**Background**

Driving schools, event halls and research groups want a simulator that moves its driver as a vehicle would. We need a hexapod simulator platform: an open single-seat cockpit with picture, sound, steering wheel and pedals, moved in all six directions. Driving controls come first. A set of flight controls must be able to take their place later.

**Goals**

- Carry one driver of up to 120 kg.
- Move 300 mm each way in surge, sway and heave, and turn 20 degrees each way in roll, pitch and yaw, one direction at a time.
- Reach 600 mm/s along each straight direction, and 2 g in heave.
- Give at least 9 N m of peak torque at the steering wheel.
- Let the driver board by a few steps: parked, the deck lies no higher than 1.1 m.
- Keep hands, feet and dropped things away from the mechanism at every height.
- Let both the driver and an operator at a desk stop it, and refuse to run with an unbelted driver.
- If the mains fail, bring the driver down within one minute.

**Constraints**

- About 20 machines a year.
- Indoor use on a level hall floor. Parked, it covers a circle of at most 2.3 m, without its boarding steps and cords.
- At the top of its travel it stays under a 2.75 m ceiling.
- Mass without driver and boarding steps: at most 500 kg.
- Supply: 400 V three-phase from a five-pin 16 A industrial socket, 1,840 W on average.
- Monitors have the VESA 100 hole pattern. Steering wheels have six M5 holes on a 70 mm circle.
- Processes and suppliers are open.

## Design

**What the legs must carry**

1. **Load case.** The driver's 120 kg and an estimated 133 kg of deck, seat, controls and screens make 253 kg. At 2 g upward that is 253 × 3 × 9.81 = 7.4 kN. At mid-travel the legs lean 29 degrees, so the average leg takes 7.4 / (6 × 0.877) = 1.4 kN. The mass lies toward the rear, and I estimate 2.3 kN for a rear leg.

**Six legs under a low deck**

2. **Screw legs, not cranks.** A crank needs a 300 mm arm for 600 mm of travel. At 2.3 kN that is 690 N m at each of six gearboxes. A ball screw of 20 mm lead needs 8.1 N m from its motor.

3. **Motors folded beside the screws.** A motor in line needs 40 mm for the screw's stub, 40 mm for its shaft and 250 mm for its body, in place of a 48 mm belt housing, and so adds 282 mm to each leg. On the same joint circles the deck then parks at 1.28 m and the cockpit rises to 2.82 m, so both limits fail. Folded back beside the barrel, the motor leaves a parked leg of 947 mm and a deck at 950 mm.

4. **Joint positions.** The base joints stand in three pairs on a 790 mm radius, and the side pairs of the deck on 480 mm. On that radius the rear deck joints would lie 476 mm behind the middle, ahead of the driver's mass at 495 mm. I move them to 680 mm, so all six legs share the driver.

5. **Stroke.** The legs grow from 947 to 1,469 mm, which is 522 mm. The cylinder has 550 mm, with limit sensors at 13 and 540 mm and a 20 mm rubber buffer at each end.

**Inside a leg**

6. **Drive.** A 1 kW servo gives 5 N m rated and 15 N m peak. With 90% efficiency, 5 × 2π × 0.9 / 0.02 = 1.4 kN rated, and 4.2 kN peak. 1,800 rpm gives 600 mm/s. A ball screw runs back under load, so each motor has a 9 N m brake, which holds 9 × 2π / 0.02 = 2.8 kN.

7. **Two belts.** At peak the 24-tooth pulley pulls 15 / 0.0191 = 785 N. Two 16 mm AT5 belts share it and bear 1,070 N at full speed. At the brake's torque the pull is 471 N, of the 850 N that one belt can hold alone at a stand.

8. **Column.** The rod is a 40 × 5 mm steel tube, hard-chromed. A pinned column of that section over the whole 1,469 mm buckles at 82 kN. The screw, taken as a 17 mm core over 565 mm, buckles at 27 kN. A double-row axial bearing holds the screw in both directions.

9. **Joints.** Acetal shoes in the barrel's grooves stop the piston turning, so two universal joints need a swivel bearing between them. Each fork has two polymer bushes for 12 mm pins: 4,240 / (2 × 12 × 12) = 15 MPa. Narrow lugs, 50.2 mm apart, let the forks pass each other at large leans.

**Weight low, cockpit light**

10. **Frames.** The base is a steel hexagon of 80 × 40 × 5 mm tube with 12 mm joint plates, because mass there steadies the machine. The moving frame is 6061 aluminium tube, mostly 30 × 50 × 4 mm, with 15 mm joint plates, because the legs accelerate it.

11. **Cockpit.** Uprights and seat sides are boxes of flat aluminium plates, spacers and rolled strips. At 20 machines a year they need no forming tools. The outer screens turn in by 41 degrees.

12. **Controls on one plate.** Wheel, pedals and the board that reads pedals and shift paddles stand on one plate, held to its rails by four M8 screws, so another set can replace them. A direct-drive servo gives 10.5 N m at the wheel. Each pedal works against a coil spring and moves a linear potentiometer.

**A skirt that breathes**

13. **Rolling sleeve.** Six hoops stand with a cloth drum on the floor ring. A sleeve hangs inside the drum and turns up to its rim, so it can roll out by 2 × 406 = 812 mm.

14. **Air.** At full speed the skirt pumps π × 0.85² × 0.6 = 1.4 m³/s. The deck's slots have 0.12 m². Small things that roll under the seat or pedals would drop through their 10 mm width, so wire mesh is glued under them. Its 2 mm openings between 0.5 mm wires leave (2 / 2.5)² = 64% of the slots open, or 0.077 m², which alone would need 1.4 / 0.077 = 18 m/s. The sleeve's lower 396 mm is therefore half-open mesh, which comes out as the deck rises.

**Stopping, lowering and wiring**

15. **Safety.** A safety controller, separate from the motion controller, reads six absolute encoders. Shift, tilt and yaw, as shares of their travel, add as squares to at most 1, and it stops the legs at 1.1. Seat button, desk station and buckle switch act on it.

16. **No mains.** On free legs the deck would slide off sideways, so its drives always lower it. A 48 V battery feeds them at 20 mm/s.

17. **Cables.** Motor leads are continuous-flex cable in wide loose bows. One conduit coil, held up by a shock cord, carries all lines to the deck.

**Bought parts**

Servos, drives, ball screws, bearings, belts, pulleys, bushes, pins, seat, lap belt, wheel, screens, loudspeakers, wire mesh, cabinet devices and battery.

**Making**

- Base and screen frames: sawn tube and laser-cut plate, welded and powder-coated. Joint-plate threads and dowel holes follow welding, so distortion does not move them.
- Moving frame: sawn and jig-drilled tube, with plasma-cut joint plates.
- Barrels: extruded, with ends milled and seats bored.
- Forks: sawn from an extruded T, then milled, with both lugs reamed in line.
- Blocks, caps and housings: milled. Pistons and rod ends: turned.
- Cockpit plates: laser-cut, with edges chamfered on a router. Strips: laser-cut and rolled.
- Belt covers and cord clamp: nylon powder, which needs no mould.
- Deck mesh: cut from the roll with shears.
- Skirt: cut flat and sewn. Its upper part is gathered from six twisted panels.

**Assembly and service**

1. Fit floor ring, feet, forks, cabinet and battery to the base.
2. Build each leg on the bench, from the ball screw outward.
3. Pin the legs to the base, connect their leads and lay the skirt round them.
4. Build the platform on a stand, lower it onto a fixture above its place, then run out and pin one leg at a time.
5. Connect the deck's cables, fix the skirt's collar, and cover it with the edge bands.
6. For service, the skirt unzips and the belt covers come off in place. With the deck propped, a leg comes out on eight screws.

**Check against the brief**

The model still lacks the stair's fourth tread, the floor anchors and the barrier with its gate, all named below.

- Driver of 120 kg: not shown. The worst static leg load, an estimated 1.4 kN, equals the motor's rating, without reserve. It has to be worked out from weighed parts, and a higher result calls for a stronger motor. The moving frame's welds, which soften 6061-T6, need a strength sum too.
- Travel of 300 mm and 20 degrees: met, one direction at a time. Heave asks most, 522 of 550 mm of stroke.
- 600 mm/s: met, at 1,800 of 2,000 rpm.
- 2 g in heave: not shown upward until the rotor's inertia is known, missed downward until the floor anchors are worked out. A rear leg takes 2.3 kN at mid-travel and about 2.3 × 0.877 / 0.793 = 2.5 kN when parked, of 4.2 kN. The motor's other 6 N m must spin up rotor, screw and pulleys at 19.6 × 0.793 × 2π / 0.02 = 4,900 rad/s², so their inertia may reach 0.0012 kg m²; the motor's data sheet has to confirm this. Downward, the legs pull the base up with about 253 × 9.81 = 2.5 kN, close to its own weight and toward the rear, so it must be bolted down through its anchor holes.
- Steering: met, 10.5 N m.
- Deck height: met, 950 mm. Boarding by a few steps: missed. The last step up from the stair is about 313 mm, higher than the others. No driver may board until a fourth tread brings every rise to 950 / 5 = 190 mm; how it bridges the half metre between stair and deck without tipping has to be worked out.
- Guarding: missed for hands until the barrier named below stands, otherwise to be tested. The skirt is cloth, and its top hoop can brush a barrel near the ends of travel: its path has to be worked out, and its radius or height changed until it clears. The mesh under the deck's slots catches dropped things, all but those thinner than 2 mm, which call for a finer mesh unless the buyer allows them; as the present mesh takes 36% of the slots' open area, a trial has to show that the skirt still breathes.
- Stops and belt switch: provided, to be tested.
- Lowering: 600 / 20 = 30 s from the top by calculation, once the operator has turned the desk station's key, plus any centring, to be tested.
- Floor circle: met by the machine alone, 2.09 m about the floor ring's centre, set by the rear edges of the seat sides. Missed with the barrier named below, which has to clear at least 2.09 + 2 × 0.3 = 2.69 m: the brief exempts only steps and cords, so the buyer must first accept the extra floor. Ceiling: met, 2.49 m at the top of heave and about 2.54 m when tilted just below it.
- Mass: met without the barrier, 450 kg, which leaves 50 kg for it.
- Socket: met, by a five-pole 16 A plug and an estimated 12 A in a full heave; all legs at peak draw 25 A, but only for a moment. Average power of 1,840 W: to be tested.
- VESA 100 and 70 mm circle: met, by M4 clearance holes in a 100 mm square and six M5 threads on 70 mm.
- Flight controls: the plate is exchangeable, but the flight set is not designed.
- 20 a year: not shown. The processes suit small lots, but 120 barrels are only 79 m and 520 forks only 39 m of extrusions of their own, and their maker must agree to that.

Still open:

- No mechanical stop keeps the deck out of leg mixes where the linkage folds. Only the safety controller does, and its program must be validated before anyone rides.
- Standing free, the feet lift at an estimated 0.57 g at the end of travel. Stops therefore ramp at 0.4 g, but a drive that fails outright can stop harder. The base's floor anchors must be worked out for that harder stop, and no one may ride without them. This rules out halls that forbid drilling, so the buyer has to be asked whether any do.
- The stair must be drawn back before each run. Before release, a barrier round the deck's reach must be added to enforce this and keep hands off the cloth: its gate shuts only once the stair is out, and the legs run only with the gate shut. It takes floor beyond the machine's circle.

design.py (build123d, millimetres) builds the pieces and their assembly, and ends with product, the parts list, where each made piece names the folder of its shop programs. Its other words: bodies: what moves as one, the first standing still; joins: how the copies of a body hold; joints: a tree, each at 0 in the pose drawn; stops: copies that meet at the end of a range; loops: pins that close a linkage; couples: gears, screws, belts and cables; springs: their two ends; cables: drawn only; order: each copy with the way it comes from, and how far; show: about six seconds of the product at work; beside: lies by the product; slings: cloth or cord fast to two bodies; carries: the load of its use; yearly: how many are made in a year; spec: the ratings, loads, sizes and flows of such a product; drives: what moves each axis; tools: tool points with their payload. Part 1 of 5:

FILE: design.py
"""Six-axis driving simulator: an open cockpit on six ball-screw cylinders, under a bellows skirt."""
import math
from collections import Counter, defaultdict, namedtuple
from functools import cache
from itertools import groupby

from build123d import *


# ---------------------------------------------------------------- Sizes

PRESS = 0.02  # a reamed hole is this much under the pin or bush that is pressed into it
LEAD_IN = 0.5
EDGE_BREAK, FINGER_HOLE_D = 0.3, 14  # cut edges of sheet that a hand meets, and the smallest hole that counts as such
CLEAR = {3: 3.4, 4: 4.5, 5: 5.5, 6: 6.6, 8: 9, 10: 11}
HEAD_WAY = {6: 12, 8: 15}  # lets a screw's head through the first wall of a tube
PITCH = {3: 0.5, 4: 0.7, 5: 0.8, 6: 1, 8: 1.25, 10: 1.5, 16: 2, 32: 2}
CORE = {3: 2.5, 4: 3.3, 5: 4.2, 6: 5, 8: 6.8, 10: 8.5, 16: 14, 32: 30}

# Leg geometry: three pairs of joints on the base and three on the deck
BASE_CIRCLE_R, BASE_HALF_ANGLE = 790, 6
TOP_CIRCLE_R, TOP_HALF_ANGLE = 480, 7.5
REAR_JOINT_X = 680  # the rear pair stands behind the seat, outside the circle, so that all six legs share the driver
CORNERS = (60, 180, 300)
STROKE, LEAD = 550, 20
TRAVEL, TILT = 300, 20  # of the deck, each way from the middle
MOTOR_RATED, MOTOR_PEAK = 5, 15  # N m

# Base frame: a hexagon of tube with a joint plate on each short side
BASE_TUBE = (80, 40, 5, 8)  # wide, high, wall, corner radius
BEARER_TUBE = (40, 40, 5, 8)
BASE_Z, BASE_APOTHEM, BASE_SHORT_SIDE, BEARER_Y = 16, 800, 620, 95
BASE_PLATE_T = 12
BASE_PLATE_HALF = [(838, 135, 20), (795, 305, 30), (708, 474, 25), (610, 520, 20), (555, 400, 15), (745, 290, 60), (745, 160, 30), (725, 120, 30)]
FOOT_AT, FOOT_PAD_D, FOOT_H = (685, 460), 60, 90
ANCHOR_AT, ANCHOR_HOLE_D = (625, 480), 18  # for M16 floor anchors, and for lifting eyes

# Floor ring, skirt and hoops
RING_R, RING_INNER_R, RING_T, RING_GAP = 996, 865, 5, 50
RING_LUG = (605, 135)  # inner edge and half width
RING_SCREWS = (55, 115)
TRIM_R, TRIM_INNER_R, TRIM_H = 1000, 984, 20
CLOTH_T, APRON_INNER_R = 1, 875
HOOP_D, BINDING_D, BINDING_TAB = 12, 14, 16
TOP_HOOP_R, SKIRT_TAPER, HOOP_HEIGHTS = 860, 4, (535, 430, 325, 220, 115, 48, 25)
COLLAR_H, WELT_D = 95, 5
DRUM_PANELS, STAY_ANGLE = 6, 1.4
SLEEVE_PANELS, TUCK_Z = 3, 40  # the sleeve and the fold at which it turns up again
MESH_DROP = 10  # parked, the sleeve's mesh begins this far under the drum's rim

# Cords: they come in through a gap of the floor ring and cross over a long beam
CORD_ANGLE, MAINS_D, CORD_D = 120, 14, 9.5
CORDS = {"mains": (MAINS_D, 14, 1190), "desk": (CORD_D, 0, 1125), "data": (CORD_D, -12, 1060)}  # diameter, place in the gap, radius at which it turns aside
CORD_CLAMP, CORD_CLAMP_PITCH = (20, 72, 18), 60

# Universal joints
FORK_DROP, FORK_BASE_T, LUG_R, FORK_GAP = 44, 12, 14, 50.2  # narrow lugs far apart pass each other at 70 degrees of lean with 40 of sway
FORK_HOLE_D, FORK_RECESS, DOWEL_D = 25, 1.9, 6
CROSS_W, CROSS_T, CROSS_R, CROSS_LEAD_IN = 48, 24, 8, 1
PIN_D, LONG_PIN, SHORT_PIN = 12, 70, 30
BUSH_D, BUSH_L, BUSH_FLANGE, BUSH_PLAY = 14, 12, (20, 1), 0.07  # in an H7 eye its bore is E10, which runs on the m6 pin

# Cylinder: ISO 15552 size 63 section and bolt square
BARREL_W, BARREL_R, BORE_D, TIE_PITCH = 75, 8, 63, 56.5
GROOVE_W, GROOVE_R, SLOT_Y, SLOT_MOUTH, SLOT_W, SLOT_LIP, SLOT_DEPTH = 10.3, 34.5, 14, 4.6, 6.4, 1.4, 4.4
SPIGOT_D, SPIGOT_H, SPIGOT_SEAT = 63.75, 4, (63.8, 6)
HOUSING_H, HOUSING_WALL, HOUSING_STEP_Y, HOUSING_STEP = 48, 8, 38, 28
HOUSING = [(-48, -38, 8), (48, -38, 8), (48, 148, 8), (-48, 148, 8)]
BELT_POCKET = [(-22, -22, 21.9), (22, -22, 21.9), (22, 42, 4), (42, 42, 6.5), (42, 138, 6.5), (-42, 138, 6.5), (-42, 42, 6.5), (-22, 42, 4)]
COVER_T, COVER_ROOM, COVER_PLAY, COVER_SCREWS = 2.5, (48, 31), 0.4, [(-30, 143), (30, 143)]
BELT_CENTRES, TENSION_TRAVEL, SHAFT_HOLE_D = 90, 4, 29
NUT_BAR_W, NUT_BAR_T, JACK_X, JACK_Z = 12, 6, 18, 6
BLOCK_H, THRUST_D, THRUST_W, JOURNAL_D, BEARING_PILOT, SHIM_D, SHIM_T = 26, 45, 25, 15, 2, 36, 0.5
BUFFER_D, BUFFER_T, SCREW_WAY_D = 54, 20, 24  # 80 Shore A: squeezed by 8 the lower one takes 32 J and the upper 23 J
LIMIT_TRIPS, SENSOR_REACH = (13, 540), 10  # stroke at which each sensor is set to switch; it sees the magnet so far ahead
SCREW_D, SCREW_END_D, SCREW_END_L, TIP_L, LOCK_NUT = 20, 12, 30, 8, (25, 5)
NUT_D, NUT_L, NUT_FLANGE, NUT_PCD, NUT_FLATS = 36, 55, (58, 10), 47, 44  # DIN 69051 flange nut
NIPPLE_SEAT_R, NIPPLE_L = 28, 5
PISTON_D, PISTON_L, PISTON_BORE, MAGNET_Z, MAGNET_ANGLE = 61, 54, 22, 40, 25
SHOE_W, SHOE_L, SHOE_T, SHOE_SEAT_R = 10, 44, 8, 26.3
ROD_D, ROD_WALL, ROD_L, ROD_THREAD, ROD_SPIGOT, RELIEF_W, RELIEF_D = 40, 5, 627, 32, 20, 4.15, 29
ROD_LEAD_IN = (1.8, 15)  # length and angle, for bush and wiper
ROD_GROUND_D = ROD_D - 0.06  # with its chrome the rod is 40 f7, for an ISO 3547 wrapped bush
TIP_GUIDE_D, TIP_GUIDE_L, TIP_ROOM = 29.6, 11, 12  # the room is left when the upper buffer touches
CAP_H, CAP_BUSH, WIPER, CAP_LIP_D, CAP_COUNTERBORE = 48, (44, 40), (50, 7), 41, (14, 9)
COLLAR_L, COLLAR_FLATS, SHOULDER_L, BEARING_D, SWIVEL_W, SWIVEL_BLOCK_H = 10, 36, 6, 35, 15.9, 18
PULLEY_D, PULLEY_TEETH, PULLEY_W, PULLEY_FLANGE_D, FLANGE_T, BELT_W, BELT_T = 37, 24, 33, 42, 2, 16, 1.7  # AT5, two belts side by side
MOTOR_W, MOTOR_FLANGE_T, MOTOR_PILOT, MOTOR_PCD, SHAFT_D, SHAFT_L = 86, 10, (80, 3), 100, 16, 40
LEG_MOTOR_L, WHEEL_MOTOR_L = 250, 180

# Deck and moving frame
DECK_Z, DECK_T = 950, 4
DECK = [(-545, -345), (-132, -586), (817, -291), (817, 291), (-132, 586), (-545, 345)]
BAND = (25, 50, 2)  # angle: flange, leg, wall
BAND_SCREW_IN = 16
BAND_SCREWS = [(70, 240, 410), (60, 310, 560, 810), (141, 441)]  # along the short, the long and the rear edge
FRONT_SCREW_Y = 225
FRAME_TUBE, RUNNER_TUBE = (30, 50, 4, 0), (60, 40, 4, 0)
RUNNER_Y, CROSS_TUBE_X, SEAT_BEAM_X, REAR_BEAM_X = 284, (-220, 55, 390), 190, 570
DECK_EARTH_Y = -100
VENT_W, VENT_PITCH = 10, 14
VENTS = [(-345, 130, 19), (-140, 110, 19), (-20, 100, 19), (290, 140, 23), (480, 120, 23)]  # x, length and count of the slots through which the skirt breathes
DECK_MESH_T, DECK_MESH_PAST = 1, 7  # wire mesh under the slots, and how far it reaches past them
TOP_PLATE_T, REAR_PLATE_W, SIDE_PLATE_X = 15, 330, (-400, -60)
GRIP_STRIP, GRIP_ANGLE, GRIP_FIRST, GRIP_PITCH, GRIP_STAGGER, GRIP_COUNT = (340, 28, 1.5), -25, (37, -460), 70, 77, 5
SILL, SILL_X, SILL_L, SILL_SCREW_Y = (25, 15, 2), 135, 460, 150
LOOM_AT, LOOM_GLAND, REAR_GLAND = (-455, 0), 40, 25
LOOM_BRACKET_X, LOOM_BRACKET_W, LOOM_DROP, LOOM_SCREW_Y, HANGER_Y = (-540, -500, -420), 80, 80, 25, -100

# Front uprights: corners are (x, height above the deck, radius)
PLATE_GAP, STRIP_T, STRIP_PLAY = 2.5, 2, 0.5
UPRIGHT_Y, UPRIGHT_W, UPRIGHT_T = 300, 80, 5
UPRIGHT_FRONT = [(-533, PLATE_GAP, 0), (-801, 432, 800), (-492, 938, 60), (-322, 938, 0)]
UPRIGHT_HOOK = [(-311, 938, 10), (-311, 908, 10), (-439, 908, 70)]
UPRIGHT_REAR = [(-437, 670, 0), (-360, 300, 600), (-192, 85, 160), (-170, PLATE_GAP, 0)]
UPRIGHT_HOLES = [(-500, 806, 60), (-534, 626, 115), (-527, 417, 165), (-446, 164, 205)]
UPRIGHT_FRONT_STATIONS, UPRIGHT_REAR_STATIONS = (45, 120, 339, 548, 771, 998, 1130), (150, 369, 608)
UPRIGHT_SLOT = (444, 130, 44)  # station, length, width
UPRIGHT_TIE_Z, UPRIGHT_FEET_X = 832, (-490, -284)
SPACER_D, FOOT_BAR = 20, 30

# Seat sides
SIDE_Y, SIDE_W, SIDE_T, SIDE_SPACER_D = 267.5, 65, 3, 16
SIDE_FRONT = [(181, PLATE_GAP, 0), (203, 137, 130), (532, 163, 170), (815, 550, 60), (871, 589, 60), (942, 740, 20), (990, 733, 0)]
SIDE_REAR = [(993, 728, 0), (1028, 385, 1000), (812, PLATE_GAP, 0)]
HOOD = [(844, 570, 0), *SIDE_FRONT[-3:]]
SIDE_HOLES = [(920, 524, 95), (853, 347, 135), (742, 166, 175)]
SIDE_FRONT_STATIONS, SIDE_REAR_STATIONS = (18, 135, 290, 475, 690, 915, 1075, 1158), (165, 480, 742)
HOOD_STATIONS, BACK_STATIONS = (75, 160), (90, 400, 690)
SIDE_FEET_X, STOP_STATION, STOP_HOLE_D = (265, 350, 500, 685), 220, 22.4
HANDLE_AT, HANDLE_SPAN, HANDLE_REACH, HANDLE_D, HANDLE_R = (956, 650), 120, 44, 12, 18

# Screens and their bar
SCREEN_W, SCREEN_H, SCREEN_D, SCREEN_EDGE, SCREEN_BAY_D = 600, 400, 70, 22, 40
SCREEN_X, SCREEN_Z, SCREEN_TURN, SCREEN_GAP = -355, 705, 41, 2
VESA, VESA_PLATE, VESA_T = 100, 126, 4  # VESA MIS-D 100, M4
BAR_TUBE, ARM_PAST, POST_PAST = (30, 50, 2, 4), 30, 25
SPEAKER, SPEAKER_Y = (70, 80, 105), 120
SUBWOOFER, SUBWOOFER_X, SUBWOOFER_THREADS = (125, 340, 200), 726, [(-120, -34), (120, -34), (0, 40)]

# Seat: rows are x and height of the shell's spine, lean of the section, half width, depth of the wings
SEAT_ROWS = [(105, 178, 8, 185, 58), (140, 152, 8, 208, 86), (235, 122, 6, 218, 118), (365, 92, 0, 220, 148), (495, 80, -14, 220, 172), (603, 130, -42, 220, 172),
             (680, 250, -60, 217, 122), (745, 390, -66, 217, 102), (803, 515, -70, 220, 148), (834, 615, -78, 192, 108), (853, 710, -85, 152, 86),
             (860, 795, -89, 138, 82), (855, 835, -90, 112, 66), (847, 848, -90, 84, 50)]
SEAT_PAD, SEAT_HALF_W, HARNESS_SLOT = 42, 222, (62, 665, 50, 90)
SEAT_BOLTS, MOUNT_T, MOUNT_FOOT, MOUNT_X, MOUNT_H = [(290, 145), (490, 118)], 4, 45, (165, 595), 165
SEAT_STEPS = (0, -35, -70)  # rows of holes that bring the seat forward
LAP_ANCHOR, LAP_RAKE, LAP_SLOT, LAP_SLOT_AT, LAP_RISE = (550, 55), 18, (56, 24), 150, 205
WEBBING, ANCHOR_T, BUCKLE = (48, 1.5), 3, (60, 70, 18)

# Steering
COLUMN_AT, COLUMN_RISE = (11, 435), 12
BRACKET_T, BRACKET_HOLE, BRACKET_SCREWS = 3, (-58, 72), [(47, -22), (47, -96)]
BRACKET_CHEEK = [(-58, 10, 0), (-58, -118, 10), (-36, -118, 10), (-5, -104, 40), (58, -112, 10), (58, 10, 0)]
STAND_W, STAND_T = 104, 6
STAND = [(-402, 50, 3), (-203, 50, 3), (-203, 248, 120), (16, 372, 8), (10, 399, 4), (-100, 376, 10), (-158, 338, 25), (-218, 447, 15), (-272, 431, 30), (-402, 170, 200)]
STAND_TIES, STAND_FEET_X, PILLAR_Y = [(-215, 268), (-240, 345)], (-385, -220), 70
HUB_Z, HUB_L, HUB_D, HUB_FLANGE, HUB_SEAT_L, HUB_BORE, HUB_SET_Z = 3, 77, 40, (84, 10), 38, 28, 16
HUB_WASHER = (25, 5.3, 1.5)
WHEEL_D, RIM_D, WHEEL_DISH, WHEEL_PCD, SPOKE_T = 280, 32, 24, 70, 4  # six M5 on 70, as racing wheels have

# Pedals
RAIL_BAR, RAIL_X, RAIL_Y, RAIL_LIFT, RISERS_X, RISER_D = 30, (-630, 40), 165, 12, (-485, -280, 15), 28
PEDAL_PLATE_X, PEDAL_PLATE_W, PEDAL_PLATE_T, LOOM_HOLE_D = (-640, -200), 370, 8, 70
HEEL_X, HEEL_W, HEEL_T, HEEL_LIP, HEEL_SCREWS_X = (-198, 55), 378, 4, 28, (-170, -30)
PEDAL_AT, ARM_T, SLEEVE_PLAY = (-400, 115), 12, 0.2
PAD_AT, PAD_LEAN, PAD, PAD_SCREW_PITCH = (-5, 117), 30, (110, 70, 3), 50  # 200 up the sole from a heel on the pedal plate
TOE_X, TOE_Z, PEG_W, PEG_H, HEEL_STOP_X = -70, 8, 18, 8, (14, 24)
SPRING_D, SPRING_WIRE, SPRING_COILS, SPRING_FREE = 28, 3, 6, 68
SPRING_SEAT, SPRING_POST = (32, 4), (20, 31)
POT_ARM_AT, POT_POST_AT, POT_POST, EYE_W = (-8, 70), (-205, -16), (20, 50), 8
BOX, BOX_X, BOX_T = (140, 120, 96), -575, 2
COCKPIT_BOARD, BOARD_T, BOARD_EDGE, STANDOFF_H = (90, 70), 1.6, 5, 10
COCKPIT_PLUGS = {"brake pedal": (-27, -26), "paddles": (-9, -26), "throttle pedal": (9, -26), "link": (26, -26)}

# Drive cabinet
CABINET, CABINET_T, CABINET_SCREW_X = (640, 476, 230), 2, 245
WINDOW, WINDOW_AT, FAN_AT, FAN, FAN_PITCH = (110, 110), (-15, 95), (135, 165), (80, 25), 71.5
DRIVE, DRIVE_PITCH, DRIVE_Y, LUG_L = (55, 160, 160), 68, 142, 12
FILTER, RESISTOR, END_GEAR_X = (44, 160, 70), (40, 160, 80), 282
BATTERY, BATTERY_X = (80, 2 * BEARER_Y - LUG_L, 48), 375  # it stands on both bearers, behind the cabinet
DIN_X, DIN_Y = (-305, 216), -165  # EN 60715 top-hat rail, 35 x 7.5
DIN_GEAR = {"Terminal block": (36, 50, 50), "Breaker": (54, 85, 75), "Deck breaker": (18, 85, 75), "Contactor": (45, 77, 90), "Safety controller": (45, 100, 115), "Power supply": (50, 125, 125),
            "Backup supply": (63, 120, 125), "Motion controller": (60, 100, 90), "Signal extender": (36, 100, 110)}
BRAKE_BOARD, BRAKE_BOARD_AT = (110, 80), (259, -165)
BRAKE_PLUGS, BRAKE_INLET = [(15 * (k - 2.5), 22) for k in range(6)], (-36, -30)
EARTH_AT, LID_EARTH_AT, BASE_EARTH_X = (-285, -55), (-120, -95), -405
ENTRY_LANES, BOND_Z = (10, -10, -30, -50), 136
CLINCH_NUT, STANDOFF_D = (5.4, 7.9, 0.9, 2), 4.2  # shank, body, and how long each is

# Stair
STAIR_AT, STAIR_ANGLE, STAIR_TUBE = (62, -1020), 14, (35, 35, 2, 4)
STAIR_W, RISE, GOING, TOP_DEPTH, TREAD_T, TREAD_LIP = 580, 200, 220, 250, 2, 24
STUD_D, STUD_H, STUD_PITCH = 6, 2.5, 25


# ---------------------------------------------------------------- Drawing aids

UP = (Align.CENTER, Align.CENTER, Align.MIN)
X, Y, Z = Vector(1, 0, 0), Vector(0, 1, 0), Vector(0, 0, 1)
CUT = Mode.SUBTRACT
Run = namedtuple("Run", "start heading length turn")
Bore = namedtuple("Bore", "at along d depth tap reamed blind", defaults=(0, False, False))


def polar(r, angle, z=0):
    return Vector(r * math.cos(math.radians(angle)), r * math.sin(math.radians(angle)), z)


def tan(angle):
    return math.tan(math.radians(angle))


def heading(v):
    return math.degrees(math.atan2(v.Y, v.X))


def square(a, b=None):
    """The four corners of a pattern a by b about the origin."""
    return [(i * a / 2, j * (b or a) / 2) for i, j in ((-1, -1), (1, -1), (1, 1), (-1, 1))]


def course(corners, closed=False):
    """The straights and arcs of a line through (u, v, radius) corners."""
    points, count = [Vector(*c[:2]) for c in corners], len(corners)
    ways = [(points[(k + 1) % count] - p).normalized() for k, p in enumerate(points)]
    turns = [(heading(ways[k]) - heading(ways[k - 1]) + 180) % 360 - 180 for k in range(count)]
    backs = [c[2] * tan(abs(t) / 2) for c, t in zip(corners, turns)]
    runs = []
    for k in range(count if closed else count - 1):
        n = (k + 1) % count
        start, end = points[k] + ways[k] * backs[k], points[n] - ways[k] * backs[n]
        runs.append(Run(start, heading(ways[k]), (end - start).length, 0))
        if backs[n]:
            runs.append(Run(end, heading(ways[k]), corners[n][2] * math.radians(abs(turns[n])), turns[n]))
    return runs


def on_run(run, share, right=0):
    """Point and heading that share of the way along a run, moved to its right."""
    swept = run.turn * share
    chord = 2 * run.length / math.radians(run.turn) * math.sin(math.radians(swept / 2)) if run.turn else run.length * share
    return run.start + polar(chord, run.heading + swept / 2) + polar(right, run.heading + swept - 90), run.heading + swept


def station(corners, distance, right=0):
    """A frame that far along a line: x runs along it and z points to its left, out of the work."""
    for run in course(corners):
        if distance <= run.length:
            point, angle = on_run(run, distance / run.length, right)
            return Plane(point, x_dir=polar(1, angle), z_dir=polar(1, angle + 90))
        distance -= run.length


def edges_of(runs, right=0):
    ends = [[on_run(run, share, right)[0] for share in (0, 0.5, 1)] for run in runs]
    return [Edge.make_three_point_arc(*p) if run.turn else Edge.make_line(p[0], p[2]) for run, p in zip(runs, ends)]


def rounded(corners):
    """The face inside (u, v, radius) corners."""
    face = Face(Wire(edges_of(course(corners, closed=True))))
    return face if face.normal_at().Z > 0 else -face


def ribbon(corners, thickness):
    """The section of a sheet whose left face follows the corners."""
    left, right = edges_of(course(corners)), edges_of(course(corners), thickness)
    return Face(Wire([*left, Edge.make_line(left[-1] @ 1, right[-1] @ 1), *right[::-1], Edge.make_line(right[0] @ 0, left[0] @ 0)]))


def inset(corners, distance):
    """The corners of a polygon whose sides have moved in by distance."""
    points = [Vector(*c) for c in corners]
    normals = [Z.cross(points[(k + 1) % len(points)] - p).normalized() for k, p in enumerate(points)]
    return [p + (normals[k - 1] + normals[k]) * (distance / (1 + normals[k - 1].dot(normals[k]))) for k, p in enumerate(points)]


def half_section(points):
    """A face through (radius, z) points, to be revolved about z."""
    return Face(Wire.make_polygon([(r, 0, z) for r, z in points]))


def disc(d, z0, z1, at=(0, 0), mode=Mode.ADD):
    with Locations((*at, z0)):
        Cylinder(d / 2, z1 - z0, align=UP, mode=mode)


def slab(w, l, z0, z1, at=(0, 0), r=0, mode=Mode.ADD):
    extrude(rounded([(at[0] + x, at[1] + y, r) for x, y in square(w, l)]).moved(Pos(0, 0, z0)), z1 - z0, dir=Z, mode=mode)


def lead_in(d, z, way):
    """Chamfers the mouth of a bore on the z axis that opens that way."""
    revolve(half_section([(0, z), (d / 2 + LEAD_IN, z), (d / 2, z - way * LEAD_IN), (0, z - way * LEAD_IN)]), Axis.Z, mode=CUT)


def plain(at, along, d, depth):
    return Bore(Vector(at), Vector(along), d, depth)


def reamed(at, along, d, depth):
    return Bore(Vector(at), Vector(along), d, depth, reamed=True)


def tapped(at, along, m, depth, blind=False):
    """A metric thread of that depth; a blind one is drilled three pitches deeper."""
    return Bore(Vector(at), Vector(along), CORE[m], depth + 3 * PITCH[m] * blind, depth and (m, depth), blind=blind)


def drill(holes):
    """Cuts holes from the part in hand: threads at their major diameter, blind holes with the drill's point."""
    cutters = []
    for hole in holes:
        r, (m, thread) = hole.d / 2, hole.tap or (hole.d, hole.depth)
        outline = [(0, -2), (m / 2, -2), (m / 2, thread), *([(r, thread), (r, hole.depth)] if thread < hole.depth else []), (0, hole.depth + 0.6 * r * hole.blind)]
        cutters.append(Solid.revolve(half_section(outline), 360, Axis.Z).moved(Plane(hole.at, z_dir=hole.along).location))
    if cutters:
        add(cutters, mode=CUT)


def down(points, z, m, depth, how=plain):
    """Holes for M screws, from height z downward."""
    return [how((*p, z), -Z, CLEAR[m] if how is plain else m, depth) for p in points]


# ---------------------------------------------------------------- Sizes that follow from these

FORK_H = FORK_DROP + FORK_BASE_T
BASE_TOP = BASE_Z + BASE_TUBE[1]
FRAME_TOP = DECK_Z - DECK_T
LOW_JOINT_Z, TOP_JOINT_Z = BASE_TOP + BASE_PLATE_T + FORK_H, FRAME_TOP - TOP_PLATE_T - FORK_H
LEG_SPAN = (polar(BASE_CIRCLE_R, BASE_HALF_ANGLE) - polar(TOP_CIRCLE_R, 60 - TOP_HALF_ANGLE)).length


def leg_ends(corner, side):
    """The lower and the upper joint; all six legs have the same length."""
    low, top = polar(BASE_CIRCLE_R, corner + side * BASE_HALF_ANGLE, LOW_JOINT_Z), polar(TOP_CIRCLE_R, corner + side * (60 - TOP_HALF_ANGLE), TOP_JOINT_Z)
    if top.X > 0:
        top = Vector(REAR_JOINT_X, low.Y + side * math.sqrt(LEG_SPAN ** 2 - (REAR_JOINT_X - low.X) ** 2), TOP_JOINT_Z)
    return low, top


LEGS = [leg_ends(corner, side) for corner in CORNERS for side in (-1, 1)]
LEG_FRAMES = [Plane(low, x_dir=(top - low).cross(Z).normalized(), z_dir=top - low) for low, top in LEGS]
BASE_FORKS = [Plane(low, x_dir=frame.x_dir, z_dir=Z).location for (low, _), frame in zip(LEGS, LEG_FRAMES)]
DECK_FORKS = [Plane(top, x_dir=frame.x_dir, z_dir=-Z).location for (_, top), frame in zip(LEGS, LEG_FRAMES)]
LEG_L = (LEGS[0][1] - LEGS[0][0]).length
TIES, DOWELS = square(TIE_PITCH), [(0, -TIE_PITCH / 2), (0, TIE_PITCH / 2)]
MOTOR_BOLTS = [tuple(polar(MOTOR_PCD / 2, 45 + 90 * k))[:2] for k in range(4)]
NUT_BOLTS = [tuple(polar(NUT_PCD / 2, 45 + 90 * k))[:2] for k in range(4)]

# Heights along a leg, from its lower joint
BARREL_L = 2 * (SPIGOT_H + BUFFER_T) + NUT_FLANGE[1] + PISTON_L + STROKE
HOUSING_Z = FORK_H
BLOCK_Z = HOUSING_Z + HOUSING_H
BARREL_Z = BLOCK_Z + BLOCK_H
CAP_Z = BARREL_Z + BARREL_L
BEARING_Z = BLOCK_Z - BEARING_PILOT
SHAFT_END_Z = BLOCK_Z - SHAFT_L
PULLEY_Z = SHAFT_END_Z + SCREW_END_L - PULLEY_W - 1
NUT_HOME_Z = CAP_Z - SPIGOT_H - BUFFER_T - STROKE - PISTON_L - NUT_FLANGE[1]
BUFFER_Z = NUT_HOME_Z - BUFFER_T
TIP_Z = NUT_HOME_Z + NUT_FLANGE[1] + PISTON_L + ROD_SPIGOT + STROKE + TIP_ROOM
SWIVEL_Z = LEG_L - FORK_H + FORK_RECESS - SWIVEL_W
ROD_TOP_Z = SWIVEL_Z - SHOULDER_L - COLLAR_L
PISTON_Z = ROD_TOP_Z - ROD_L - PISTON_L
PARKED = PISTON_Z - NUT_FLANGE[1] - NUT_HOME_Z  # how far the rod stands out when the deck is parked
PORT_Z = PISTON_Z - NUT_FLANGE[1] / 2 - BARREL_Z  # parked, the ball nut's grease nipple lies behind the breather plug

FRAME_INSET = BAND[2] + CLOTH_T
FRAME_UNDER = FRAME_TOP - FRAME_TUBE[1]
LOOM_SCREWS = [(DECK[0][0] + FRAME_INSET + FRAME_TUBE[0] / 2, k * LOOM_SCREW_Y) for k in (-1, 0, 1)]
PEDAL_PLATE_Z = RAIL_LIFT + RAIL_BAR
PEDAL_FLOOR = PEDAL_PLATE_Z + PEDAL_PLATE_T
BAR_X = SCREEN_X - SCREEN_D - VESA_T - BAR_TUBE[0] / 2
BAR_HALF = SCREEN_W / 2 + SCREEN_GAP + (SCREEN_X - BAR_X) * tan(SCREEN_TURN / 2)
ON_DECK = Pos(0, 0, DECK_Z)
COLUMN = ON_DECK * Pos(COLUMN_AT[0], 0, COLUMN_AT[1]) * Rot(0, 90 - COLUMN_RISE, 0)


def spot(place, point=(0, 0, 0)):
    return (place * Pos(*point)).position


def way_of(place, direction=Z):
    return spot(place, direction) - spot(place)


def seat_holes(place, z, depth, dowels=True):
    """Four M8 and two dowel holes where a fork stands on a plate whose top is at z."""
    flat = lambda p: (*tuple(spot(place, p))[:2], z)
    return [tapped(flat(p), -Z, 8, depth) for p in TIES] + [reamed(flat(p), -Z, DOWEL_D - PRESS, depth) for p in DOWELS if dowels]


# ---------------------------------------------------------------- Shapes that several pieces share

Tube = namedtuple("Tube", "section length mitres holes", defaults=((0, 0), ()))
Plate = namedtuple("Plate", "corners thickness cut_outs holes", defaults=((), ()))
Strip = namedtuple("Strip", "corners width cut_outs")
Bar = namedtuple("Bar", "round size length holes")


def mitre_ends(length, mitres):
    split(bisect_by=Plane((0, 0, 0), z_dir=(1, -tan(mitres[0]), 0)), keep=Keep.TOP)
    split(bisect_by=Plane((length, 0, 0), z_dir=(1, -tan(mitres[1]), 0)), keep=Keep.BOTTOM)


def tube(sizes):
    """Box tube along x."""
    w, h, wall, r = sizes.section
    with BuildPart() as part:
        with BuildSketch(Plane.YZ.offset(-w)):
            add(rounded([(*p, r) for p in square(w, h)]))
            add(rounded([(*p, max(r - wall, 0)) for p in square(w - 2 * wall, h - 2 * wall)]), mode=CUT)
        extrude(amount=sizes.length + 2 * w)
        mitre_ends(sizes.length, sizes.mitres)
        drill(sizes.holes)
    return part.part


def angle_bar(sizes):
    """Angle along x, its heel on the axis; the edges of its sawn ends are broken."""
    w, h, wall = sizes.section
    with BuildPart() as part:
        with BuildSketch(Plane.YZ.offset(-w)):
            Polygon((0, 0), (w, 0), (w, wall), (wall, wall), (wall, h), (0, h), align=None)
        extrude(amount=sizes.length + 2 * w)
        mitre_ends(sizes.length, sizes.mitres)
        chamfer(part.edges().filter_by(Axis.X, reverse=True), EDGE_BREAK)
        drill(sizes.holes)
    return part.part


def plate(sizes):
    """Flat sheet on z = 0 with round cut-outs (x, y, d) and drilled holes."""
    with BuildPart() as part:
        with BuildSketch():
            add(rounded(sizes.corners))
            for x, y, d in sizes.cut_outs:
                with Locations((x, y)):
                    Circle(d / 2, mode=CUT)
        extrude(amount=sizes.thickness)
        drill(sizes.holes)
    return part.part


def break_edges(part, thickness):
    """Chamfers the outline and the openings of the sheet in hand, on both faces; screw holes stay square under their heads."""
    skins = [face for face in part.faces() if 2 * face.area > thickness * sum(edge.length for edge in face.edges())]
    rims = Counter(edge for face in skins for wire in face.wires() if wire.length > math.pi * FINGER_HOLE_D for edge in wire.edges())
    chamfer([edge for edge, count in rims.items() if count == 1], EDGE_BREAK)


def dressed_plate(sizes):
    """A plate within a hand's reach."""
    with BuildPart() as part:
        add(plate(sizes._replace(holes=())))
        break_edges(part, sizes.thickness)
        drill(sizes.holes)
    return part.part


def strip(sizes):
    """Sheet rolled to a line in x and y; cut-outs are (station, z, length, width)."""
    cut_outs = [((frame := station(sizes.corners, distance)).shift_origin(frame.origin + Z * z), length, width) for distance, z, length, width in sizes.cut_outs]
    with BuildPart() as part:
        extrude(ribbon(sizes.corners, STRIP_T), sizes.width / 2, dir=Z, both=True)
        for frame, length, width in (slot for slot in cut_outs if slot[1] > slot[2]):
            with BuildSketch(frame):
                SlotOverall(length, width)
            extrude(amount=4 * STRIP_T, both=True, mode=CUT)
        break_edges(part, STRIP_T)
        for frame, _, d in (hole for hole in cut_outs if hole[1] == hole[2]):
            with BuildSketch(frame):
                Circle(d / 2)
            extrude(amount=4 * STRIP_T, both=True, mode=CUT)
    return part.part


def bar(sizes):
    """Round or square bar along z, about its middle."""
    with BuildPart() as part:
        Cylinder(sizes.size / 2, sizes.length) if sizes.round else Box(sizes.size, sizes.size, sizes.length)
        drill(sizes.holes)
    return part.part


def ring(d, bore, height):
    with BuildPart() as part:
        disc(d, 0, height)
        disc(bore, 0, height, mode=CUT)
    return part.part


def revolved(points):
    with BuildPart() as part:
        revolve(half_section(points), Axis.Z)
    return part.part


def end_threads(length, m):
    return [tapped((0, 0, side * length / 2), Z * -side, m, 2.5 * m + 1, blind=True) for side in (-1, 1)]


def spacer(d, length, m, across=(0,)):
    return Bar(True, d, length, end_threads(length, m) + [tapped((0, d / 2, z), -Y, m, d) for z in across])


def foot(length, m):
    return Bar(False, FOOT_BAR, length, end_threads(length, m) + [tapped((0, -FOOT_BAR / 2, 0), Y, 8, FOOT_BAR)])


def one_wall(at, along, m, wall, across):
    """A screw that bears inside a tube: its hole in the wall at this point, and a way for its head in the other."""
    return [plain(at, along, CLEAR[m] + 0.4, wall), plain(Vector(at) + along * across, -along, HEAD_WAY[m], wall)]


def bolted_top(section, points):
    return [hole for p in points for hole in one_wall((*p, section[1] / 2), -Z, 8, section[2], section[1])]


def board_holes(size):
    """One in each corner, and on a long board two more half way."""
    return square(size[0] - 2 * BOARD_EDGE, size[1] - 2 * BOARD_EDGE) + [(0, side * (size[1] / 2 - BOARD_EDGE)) for side in (-1, 1) if size[0] > 100]


def oblong(x0, x1, width, r):
    return [(x0, -width / 2, r), (x1, -width / 2, r), (x1, width / 2, r), (x0, width / 2, r)]


# ---------------------------------------------------------------- Base

BASE_MITRE = 2 * (BASE_TUBE[0] / 2) * tan(30)
LONG_APOTHEM = BASE_APOTHEM / 2 + BASE_SHORT_SIDE / 2 * math.sin(math.radians(60))
RING_SCREW_R = LONG_APOTHEM - BASE_TUBE[0] / 2
BEARER_X = (BASE_TUBE[0] - BASE_APOTHEM, LONG_APOTHEM - BASE_TUBE[0])
SHORT_BEAM = Tube(BASE_TUBE, BASE_SHORT_SIDE - BASE_MITRE, (30, -30))
LONG_BEAM_L = 2 * BASE_APOTHEM * math.sin(math.radians(60)) - BASE_SHORT_SIDE / 2 - BASE_MITRE
LONG_BEAM = Tube(BASE_TUBE, LONG_BEAM_L, (30, -30), down([(LONG_BEAM_L / 2 + side * v, 0) for v in RING_SCREWS for side in (-1, 1)], BASE_TUBE[1] / 2, 6, BASE_TUBE[1])
                 + down([((LONG_BEAM_L + side * CORD_CLAMP_PITCH) / 2, 0) for side in (-1, 1)], BASE_TUBE[1] / 2, 4, BASE_TUBE[2], tapped))
RING_HOLES = [tapped(polar(RING_SCREW_R, -side * 60, RING_T) + polar(v, side * 30), -Z, 6, RING_T) for v in RING_SCREWS for side in (-1, 1)]
BEARER = Tube(BEARER_TUBE, BEARER_X[1] - BEARER_X[0], holes=down([(side * CABINET_SCREW_X - BEARER_X[0], 0) for side in (-1, 1)], BEARER_TUBE[1] / 2, 5, BEARER_TUBE[2], tapped)
              + down([(x - BEARER_X[0], 0) for x in (BASE_EARTH_X, BATTERY_X)], BEARER_TUBE[1] / 2, 4, BEARER_TUBE[2], tapped))


def base_plate(k):
    """The joint plate of the k-th corner; the two rear corners take the same one, turned over."""
    return Plate([*BASE_PLATE_HALF, *[(u, -v, r) for u, v, r in BASE_PLATE_HALF[::-1]]], BASE_PLATE_T,
                 holes=[hole for fork in BASE_FORKS[2 * k:2 * k + 2] for hole in seat_holes(Rot(0, 0, -CORNERS[k]) * fork, BASE_PLATE_T, BASE_PLATE_T)]
                 + down([(FOOT_AT[0], side * FOOT_AT[1]) for side in (-1, 1)], BASE_PLATE_T, 16, BASE_PLATE_T, tapped)
                 + [plain((ANCHOR_AT[0], side * ANCHOR_AT[1], BASE_PLATE_T), -Z, ANCHOR_HOLE_D, BASE_PLATE_T) for side in (-1, 1)])


BASE_PLATE, FRONT_BASE_PLATE = base_plate(0), base_plate(1)


def make_short_beam(): return tube(SHORT_BEAM)
def make_long_beam(): return tube(LONG_BEAM)
def make_bearer(): return tube(BEARER)
def make_base_plate(): return dressed_plate(BASE_PLATE)
def make_front_base_plate(): return dressed_plate(FRONT_BASE_PLATE)


def make_levelling_foot():
    return revolved([(0, 0), (FOOT_PAD_D / 2, 0), (FOOT_PAD_D / 2, 6), (12, 16), (12, 24), (8, 24), (8, FOOT_H), (0, FOOT_H)])


def make_floor_ring():
    """A third of the ring; its lugs reach under the long beams and are screwed from above, so that it comes off for transport."""
    with BuildPart() as part:
        with BuildSketch():
            Circle(RING_R)
            Circle(RING_INNER_R, mode=CUT)
            for side in (-1, 1):
                add(rounded([(u, side * v, r) for u, v, r in ((RING_LUG[0], 0, 0), (RING_INNER_R + 20, 0, 0), (RING_INNER_R + 20, RING_LUG[1], 0), (*RING_LUG, 20))]).rotate(Axis.Z, -side * 60))
            start = RING_GAP / 2 / math.sin(math.radians(60))
            Polygon((start, 0), *[tuple(X * start + polar(3 * RING_R, side * 60))[:2] for side in (-1, 1)], align=None, mode=Mode.INTERSECT)
        extrude(amount=RING_T)
        drill(RING_HOLES)
    return part.part


def make_apron():
    with BuildPart() as part:
        revolve(half_section([(APRON_INNER_R, 0), (RING_R, 0), (RING_R, CLOTH_T), (APRON_INNER_R, CLOTH_T)]).rotate(Axis.Z, -60), Axis.Z, 120)
    return part.part


def make_edge_trim():
    """Rubber edge profile: grips ring and apron and carries the rim on the floor."""
    low, high, gap = BASE_Z - RING_T, BASE_Z + CLOTH_T, math.degrees(RING_GAP / TRIM_R)
    section = [(TRIM_INNER_R, 0, 0), (TRIM_R, 0, 2), (TRIM_R, TRIM_H, 5), (TRIM_INNER_R, TRIM_H, 2), (TRIM_INNER_R, high, 0), (RING_R, high, 0), (RING_R, low, 0), (TRIM_INNER_R, low, 0)]
    with BuildPart() as part:
        revolve((Plane.XZ * rounded(section)).rotate(Axis.Z, gap / 2), Axis.Z, 360 - gap)
    return part.part


def make_cord_clamp():
    """Holds the three cords down on top of the beam."""
    w, l, h = CORD_CLAMP
    with BuildPart() as part:
        slab(w, l, 0, h, r=4)
        with BuildSketch(Plane.YZ):
            for d, v, _ in CORDS.values():
                with Locations((v, 0)):
                    SlotOverall(2 * d + 0.4, d + 0.2, rotation=90)
        extrude(amount=w, both=True, mode=CUT)
        drill(down([(0, side * CORD_CLAMP_PITCH / 2) for side in (-1, 1)], h, 4, h))
    return part.part


# ---------------------------------------------------------------- Skirt
# The upper skirt hangs from the deck with the top hoop; the other six hoops stand with the drum on the floor ring.
# Between them a sleeve of full girth hangs down inside the drum, and its cuff turns up again to the drum's rim: it rolls out by 810 mm
# The sleeve's lower part is coated mesh, half open and finger-tight: it comes out of the drum as the deck rises, and lets the air in and out
# A zip runs round under the top hoop and opens the skirt for service

HOOPS = [(TOP_HOOP_R + (HOOP_HEIGHTS[0] - z) * tan(SKIRT_TAPER), z) for z in HOOP_HEIGHTS]
HEM_Z, DRUM_Z = (HOOP_HEIGHTS[0] - BINDING_TAB, HOOP_HEIGHTS[0] + BINDING_TAB), (BASE_Z + CLOTH_T, HOOP_HEIGHTS[1] + BINDING_TAB)
Panel = namedtuple("Panel", "layer low high angle")
DRUM_PANEL, STAY = Panel(0, *DRUM_Z, 360 / DRUM_PANELS - STAY_ANGLE), Panel(0, *DRUM_Z, STAY_ANGLE)
MESH_Z = DRUM_Z[1] - MESH_DROP
CUFF_PANEL, SLEEVE_PANEL = Panel(1, TUCK_Z, DRUM_Z[1], 360 / SLEEVE_PANELS), Panel(2, MESH_Z, HEM_Z[1], 360 / SLEEVE_PANELS)
VENT_PANEL = Panel(2, TUCK_Z, MESH_Z, 360 / SLEEVE_PANELS)
DECK_ANGLES = [heading(Vector(*p)) for p in DECK]


def cloth_r(z, layer=0):
    """The radius of the skirt's cone at that height, so many layers of cloth under its outer face."""
    return TOP_HOOP_R - BINDING_D / 2 + (HOOP_HEIGHTS[0] - z) * tan(SKIRT_TAPER) - layer * CLOTH_T


def panel(sizes):
    """A part of the cone, cut flat; panels butt, and their seams are taped and sewn."""
    corners = ((sizes.low, 0), (sizes.high, 0), (sizes.high, 1), (sizes.low, 1))
    with BuildPart() as part:
        revolve(half_section([(cloth_r(z, sizes.layer + k), z) for z, k in corners]), Axis.Z, sizes.angle)
    return part.part


def make_drum_panel(): return panel(DRUM_PANEL)
def make_cuff_panel(): return panel(CUFF_PANEL)
def make_sleeve_panel(): return panel(SLEEVE_PANEL)
def make_vent_panel(): return panel(VENT_PANEL)
def make_skirt_stay(): return panel(STAY)
def make_skirt_zip(): return panel(Panel(1, *HEM_Z, 360))


def skirt_form(under, past=0):
    """The solid that lies so far under the upper skirt's outer face: the deck's outline above, the top hoop below."""
    circle = lambda z: Wire([Edge.make_three_point_arc(*[polar(cloth_r(z) - under, a + (b - a) % 360 * share, z) for share in (0, 0.5, 1)]) for a, b in zip(DECK_ANGLES, DECK_ANGLES[1:] + DECK_ANGLES[:1])])
    hexagon = lambda z: Wire.make_polygon([p + Z * z for p in inset(DECK, BAND[2] + under)])
    return Solid.make_loft([circle(HEM_Z[0] - past), circle(HEM_Z[1]), hexagon(FRAME_TOP - COLLAR_H), hexagon(FRAME_TOP + past)], ruled=True)


def welt_line(k):
    """The ends of the welt on the seam under the deck's k-th corner."""
    low, top = polar(cloth_r(HEM_Z[1]), DECK_ANGLES[k], HEM_Z[1]), inset(DECK, BAND[2])[k] + Z * (FRAME_TOP - COLLAR_H)
    along = (top - low).normalized()
    out = polar(1, DECK_ANGLES[k] + 90).cross(along) * WELT_D / 2
    return low + out + along * WELT_D, top + out - along * WELT_D


def welt(k):
    low, top = welt_line(k)
    with BuildPart() as part:
        disc(WELT_D, 0, (top - low).length)
    return part.part


def make_front_welt(): return welt(0)
def make_side_welt(): return welt(1)
def make_rear_welt(): return welt(2)


def make_upper_skirt():
    with BuildPart() as part:
        add(skirt_form(0))
        add(skirt_form(CLOTH_T, past=5), mode=CUT)
    return part.part


def hoop(number):
    with BuildPart() as part:
        Torus(HOOPS[number - 1][0], HOOP_D / 2)
    return part.part


def binding(number):
    """Tape folded round a hoop; its long edge lies on the skirt and is sewn through."""
    outer, inner = BINDING_D / 2, BINDING_D / 2 - CLOTH_T
    with BuildPart() as part:
        with BuildSketch(Plane.XZ), Locations((HOOPS[number - 1][0], 0)):
            Circle(outer)
            Circle(inner, mode=CUT)
            Polygon((0, 0), (-outer, BINDING_D), (-outer, 0), align=None, mode=CUT)
            with Locations((-outer, 0)):
                Rectangle(CLOTH_T, BINDING_TAB - 2, align=Align.MIN)
        revolve(axis=Axis.Z)
    return part.part


def make_hoop_a(): return hoop(1)
def make_hoop_b(): return hoop(2)
def make_hoop_c(): return hoop(3)
def make_hoop_d(): return hoop(4)
def make_hoop_e(): return hoop(5)
def make_hoop_f(): return hoop(6)
def make_hoop_g(): return hoop(7)
def make_binding_a(): return binding(1)
def make_binding_b(): return binding(2)
def make_binding_c(): return binding(3)
def make_binding_d(): return binding(4)
def make_binding_e(): return binding(5)
def make_binding_f(): return binding(6)
def make_binding_g(): return binding(7)


# ---------------------------------------------------------------- Universal joint

FORK_SECTION = [(-BARREL_W / 2, -FORK_H, 0), (BARREL_W / 2, -FORK_H, 0), (BARREL_W / 2, -FORK_DROP, 0), (LUG_R, -FORK_DROP, 1), (LUG_R, LUG_R, LUG_R - 0.1),
                (-LUG_R, LUG_R, LUG_R - 0.1), (-LUG_R, -FORK_DROP, 1), (-BARREL_W / 2, -FORK_DROP, 0)]
FORK_BASE_HOLES = [plain((*p, -FORK_H), Z, CLEAR[8], FORK_BASE_T) for p in TIES] + [reamed((*p, -FORK_H), Z, DOWEL_D + PRESS, FORK_BASE_T) for p in DOWELS]
FORK_EYE = reamed((BARREL_W / 2, 0, 0), -X, BUSH_D, BARREL_W)
CROSS_EYES = [reamed(axis * CROSS_W / 2, -axis, PIN_D - PRESS, CROSS_W) for axis in (X, Y)]


def make_fork():
    """The pin lies along x through the origin; the recess in the foot takes the swivel bearing."""
    with BuildPart() as part:
        extrude(Plane.YZ * rounded(FORK_SECTION), BARREL_W / 2, dir=X, both=True)
        slab(BARREL_W, BARREL_W, -FORK_H, LUG_R, r=BARREL_R, mode=Mode.INTERSECT)
        slab(FORK_GAP, BARREL_W, -FORK_DROP, LUG_R, mode=CUT)
        disc(FORK_HOLE_D, -FORK_H, -FORK_DROP, mode=CUT)
        disc(BEARING_D, -FORK_H, FORK_RECESS - FORK_H, mode=CUT)
        lead_in(BEARING_D, -FORK_H, -1)
        drill([*FORK_BASE_HOLES, FORK_EYE])
    return part.part


def make_cross():
    with BuildPart() as part:
        slab(CROSS_W, CROSS_W, -CROSS_T / 2, CROSS_T / 2, r=CROSS_R)
        chamfer(part.edges().filter_by(Axis.Z, reverse=True), CROSS_LEAD_IN)
        drill(CROSS_EYES)
        with Locations([Plane(polar(CROSS_W / 2, 90 * k), z_dir=polar(-1, 90 * k)) for k in range(4)]):
            Cone(PIN_D / 2 + LEAD_IN, PIN_D / 2 - LEAD_IN, 2 * LEAD_IN, align=UP, mode=CUT)
    return part.part


def make_joint_bush():
    r, outer, (flange_d, flange_t) = (PIN_D + BUSH_PLAY) / 2, (BUSH_D + PRESS) / 2, BUSH_FLANGE
    end = BUSH_L - flange_t
    return revolved([(r, -flange_t), (flange_d / 2 - LEAD_IN, -flange_t), (flange_d / 2, LEAD_IN - flange_t), (flange_d / 2, 0), (outer, 0), (outer, end - 0.6), (outer - 0.3, end), (r + 0.3, end), (r, end - 0.6)])


# ---------------------------------------------------------------- Cylinder

NUT_BAR = Plate([(*p, NUT_BAR_W / 2 - 0.5) for p in square(NUT_BAR_W, 2 * MOTOR_BOLTS[0][1] + NUT_BAR_W + 4)], NUT_BAR_T,
                holes=down([(0, side * MOTOR_BOLTS[0][1]) for side in (-1, 1)], NUT_BAR_T, 6, NUT_BAR_T, tapped))
SHOE = Plate([(*p, SHOE_W / 2 - 0.1) for p in square(SHOE_W, SHOE_L)], SHOE_T)
HOUSING_DOWELS = [p[::-1] for p in DOWELS]
HOUSING_HOLES = ([plain((*p, 0), Z, CLEAR[8], HOUSING_H) for p in TIES] + [reamed((*p, 0), Z, DOWEL_D - PRESS, HOUSING_H) for p in HOUSING_DOWELS]
                 + [tapped((*p, HOUSING_STEP), Z, 4, 11, blind=True) for p in COVER_SCREWS])
JACK_HOLES = [tapped((side * JACK_X, BARREL_W / 2, JACK_Z), -Y, 5, 14, blind=True) for side in (-1, 1)]
BARREL_HOLES = [tapped((*p, z), way, 8, 26) for p in TIES for z, way in ((0, Z), (BARREL_L, -Z))] + [tapped((-BARREL_W / 2, 0, PORT_Z), X, 8, (BARREL_W - BORE_D) / 2 + 1)]
PISTON_HOLES = [tapped((*p, 0), Z, 6, 17, blind=True) for p in NUT_BOLTS] + [Bore(polar(PISTON_D / 2, MAGNET_ANGLE, MAGNET_Z), polar(-1, MAGNET_ANGLE), 6.1, 3.3, blind=True)]
ROD_HOLES = [tapped((0, 0, z), way, ROD_THREAD, ROD_SPIGOT + 5) for z, way in ((0, Z), (ROD_L, -Z))]
ROD_END_HOLE = tapped((0, 0, COLLAR_L + SHOULDER_L + SWIVEL_W - 0.4), -Z, 10, 21, blind=True)
BLOCK_SEAT = THRUST_W - BEARING_PILOT
NUT_POCKET = NUT_L - NUT_FLANGE[1] + 1


def make_nut_bar(): return plate(NUT_BAR)
def make_shoe(): return plate(SHOE)
def make_pulley_flange(): return ring(PULLEY_FLANGE_D, CLEAR[5], FLANGE_T)

def make_upper_buffer(): return ring(BUFFER_D, ROD_D + 0.2, BUFFER_T)


def make_lower_buffer():
    """The nut's flange lands on it; its notches take the heads of the flange screws."""
    with BuildPart() as part:
        with BuildSketch():
            Circle(BUFFER_D / 2)
            Circle(SCREW_WAY_D / 2, mode=CUT)
            with PolarLocations(NUT_PCD / 2, 4, 45):
                Circle(HEAD_WAY[6] / 2, mode=CUT)
        extrude(amount=BUFFER_T)
    return part.part


def make_belt_cover():
    """Hangs under the motor on two screws, at z = 0, and comes off with the leg in place."""
    (w, depth), start, end = COVER_ROOM, HOUSING_STEP_Y + COVER_PLAY, BELT_CENTRES + TENSION_TRAVEL / 2
    hood = lambda half: rounded([(-half, start, 0), (half, start, 0), (half, end + half, half - 0.1), (-half, end + half, half - 0.1)])
    with BuildPart() as part:
        extrude(rounded([(HOUSING[0][0], start, 1), (HOUSING[1][0], start, 1), *HOUSING[2:]]), COVER_T, dir=-Z)
        extrude(hood(w / 2 + COVER_T), depth + COVER_T, dir=-Z)
        extrude(hood(w / 2), depth, dir=-Z, mode=CUT)
        drill(down(COVER_SCREWS, 0, 4, COVER_T))
    return part.part


def make_belt_housing():
    """It stands on the fork and is cut back under the motor, which slides in the slots of its roof to tension the belts."""
    with BuildPart() as part:
        extrude(rounded(HOUSING), HOUSING_H)
        extrude(rounded([(HOUSING[0][0], HOUSING_STEP_Y, 0), (HOUSING[1][0], HOUSING_STEP_Y, 0), *HOUSING[2:]]), HOUSING_STEP, mode=CUT)
        extrude(rounded(BELT_POCKET), HOUSING_H - HOUSING_WALL, mode=CUT)
        disc(SHAFT_HOLE_D, 0, HOUSING_H, mode=CUT)
        disc(THRUST_D, HOUSING_H - BEARING_PILOT - SHIM_T, HOUSING_H, mode=CUT)
        lead_in(THRUST_D, HOUSING_H, 1)
        with BuildSketch(Plane.XY.offset(HOUSING_H)), Locations((0, BELT_CENTRES)):
            SlotCenterToCenter(TENSION_TRAVEL, MOTOR_PILOT[0] + 0.2, rotation=90)
        extrude(amount=-MOTOR_PILOT[1] - 0.5, mode=CUT)
        with BuildSketch(Plane.XY.offset(HOUSING_H)), Locations((0, BELT_CENTRES)):
            SlotCenterToCenter(TENSION_TRAVEL, SHAFT_HOLE_D, rotation=90)
            with Locations(MOTOR_BOLTS):
                SlotCenterToCenter(TENSION_TRAVEL, CLEAR[6], rotation=90)
        extrude(amount=-HOUSING_WALL, mode=CUT)
        drill(HOUSING_HOLES)
    return part.part


def make_bearing_block():
    """The screw's sealed bearing sits in it, its spigot centres the barrel, and its two jack screws push the motor away."""
    with BuildPart() as part:
        slab(BARREL_W, BARREL_W, 0, BLOCK_H, r=BARREL_R)
        disc(SPIGOT_D, BLOCK_H, BLOCK_H + SPIGOT_H)
        chamfer(part.edges().group_by(Axis.Z)[-1], LEAD_IN)
        disc(THRUST_D, 0, BLOCK_SEAT, mode=CUT)
        disc(SHIM_D, 0, BLOCK_SEAT + 1, mode=CUT)
        disc(SCREW_WAY_D, 0, BLOCK_H + SPIGOT_H, mode=CUT)
        lead_in(THRUST_D, 0, -1)
        drill([*down(TIES, BLOCK_H, 8, BLOCK_H), *JACK_HOLES])
    return part.part


def barrel_section():
    """Two grooves in the bore guide the piston's shoes, which are dressed to fit them; the T-slots outside take the limit sensors."""
    with BuildSketch() as section:
        RectangleRounded(BARREL_W, BARREL_W, BARREL_R)
        Circle(BORE_D / 2, mode=CUT)
        RectangleRounded(GROOVE_W, 2 * GROOVE_R, 0.4, mode=CUT)
        with Locations(TIES):
            Circle(CORE[8] / 2, mode=CUT)
        with Locations(square(BARREL_W, 2 * SLOT_Y)):
            Rectangle(2 * SLOT_DEPTH, SLOT_MOUTH, mode=CUT)
        with Locations(square(BARREL_W - SLOT_DEPTH - SLOT_LIP, 2 * SLOT_Y)):
            RectangleRounded(SLOT_DEPTH - SLOT_LIP, SLOT_W, 0.5, mode=CUT)
    return section.sketch


def make_barrel():
    with BuildPart() as part:
        extrude(barrel_section(), BARREL_L)
        for z in (0, BARREL_L - SPIGOT_SEAT[1]):
            disc(SPIGOT_SEAT[0], z, z + SPIGOT_SEAT[1], mode=CUT)
        drill(BARREL_HOLES)
    return part.part


def make_front_cap():
    with BuildPart() as part:
        slab(BARREL_W, BARREL_W, 0, CAP_H, r=BARREL_R)
        disc(SPIGOT_D, -SPIGOT_H, 0)
        chamfer(part.edges().group_by(Axis.Z)[0], LEAD_IN)
        disc(CAP_LIP_D, -SPIGOT_H, CAP_H, mode=CUT)
        disc(CAP_BUSH[0], CAP_H - WIPER[1] - CAP_BUSH[1], CAP_H, mode=CUT)
        disc(WIPER[0], CAP_H - WIPER[1], CAP_H, mode=CUT)
        lead_in(WIPER[0], CAP_H, 1)
        with Locations([(*p, CAP_H) for p in TIES]):
            CounterBoreHole(CLEAR[8] / 2, CAP_COUNTERBORE[0] / 2, CAP_COUNTERBORE[1])
    return part.part


def make_swivel_block():
    with BuildPart() as part:
        slab(BARREL_W, BARREL_W, 0, SWIVEL_BLOCK_H, r=BARREL_R)
        disc(SHAFT_HOLE_D, 0, SWIVEL_BLOCK_H, mode=CUT)
        disc(BEARING_D, SWIVEL_BLOCK_H + FORK_RECESS - SWIVEL_W, SWIVEL_BLOCK_H, mode=CUT)
        lead_in(BEARING_D, SWIVEL_BLOCK_H, 1)
        drill(down(TIES, SWIVEL_BLOCK_H, 8, SWIVEL_BLOCK_H, tapped))
    return part.part


def threaded_spigot(z, way):
    """Outline of the thread that goes into the rod, from its shoulder at z to its end."""
    r = ROD_THREAD / 2
    return [(RELIEF_D / 2, z), (RELIEF_D / 2, z + way * RELIEF_W), (r, z + way * RELIEF_W), (r, z + way * (ROD_SPIGOT - 1.5)), (r - 1.5, z + way * ROD_SPIGOT)]


def make_piston():
    """Bolted onto the ball nut and screwed into the rod."""
    r = PISTON_D / 2
    with BuildPart() as part:
        revolve(half_section([(NUT_D / 2 + 0.02, LEAD_IN), (NUT_D / 2 + 0.02 + LEAD_IN, 0), (r - 1, 0), (r, 1), (r, PISTON_L - 1), (r - 1, PISTON_L), *threaded_spigot(PISTON_L, 1),
                              (PISTON_BORE / 2, PISTON_L + ROD_SPIGOT), (PISTON_BORE / 2, NUT_POCKET), (NUT_D / 2 + 0.02, NUT_POCKET)]), Axis.Z)
        for side in (-1, 1):
            with BuildSketch(Plane((0, side * SHOE_SEAT_R, PISTON_L / 2), x_dir=Z, z_dir=Y * side)):
                SlotOverall(SHOE_L + 0.2, SHOE_W + 0.1)
            extrude(amount=SHOE_T, mode=CUT)
        drill(PISTON_HOLES)
    return part.part


def rod_lead_in(z, way):
    """Outline of the rod's end at z, from its face inward."""
    length, angle = ROD_LEAD_IN
    return [(ROD_GROUND_D / 2 - length * tan(angle), z), (ROD_GROUND_D / 2, z + way * length)]


def make_rod():
    bore = ROD_D / 2 - ROD_WALL
    with BuildPart() as part:
        revolve(half_section([(bore, 0), *rod_lead_in(0, 1), *rod_lead_in(ROD_L, -1)[::-1], (bore, ROD_L)]), Axis.Z)
        drill(ROD_HOLES)
    return part.part


def make_rod_end():
    """Plugs the rod and carries the swivel bearing."""
    seat, top, r = COLLAR_L + SHOULDER_L, ROD_END_HOLE.at.Z, JOURNAL_D / 2
    with BuildPart() as part:
        revolve(half_section([(0, -ROD_SPIGOT), *threaded_spigot(0, -1)[::-1], (ROD_D / 2, 0), (ROD_D / 2, COLLAR_L - 1), (ROD_D / 2 - 1, COLLAR_L), (SCREW_D / 2, COLLAR_L),
                              (SCREW_D / 2, seat), (r, seat), (r, top - LEAD_IN), (r - LEAD_IN, top), (0, top)]), Axis.Z)
        for side in (-1, 1):
            slab(10, ROD_D, 2, COLLAR_L, (side * (COLLAR_FLATS / 2 + 5), 0), mode=CUT)
        drill([ROD_END_HOLE])
    return part.part
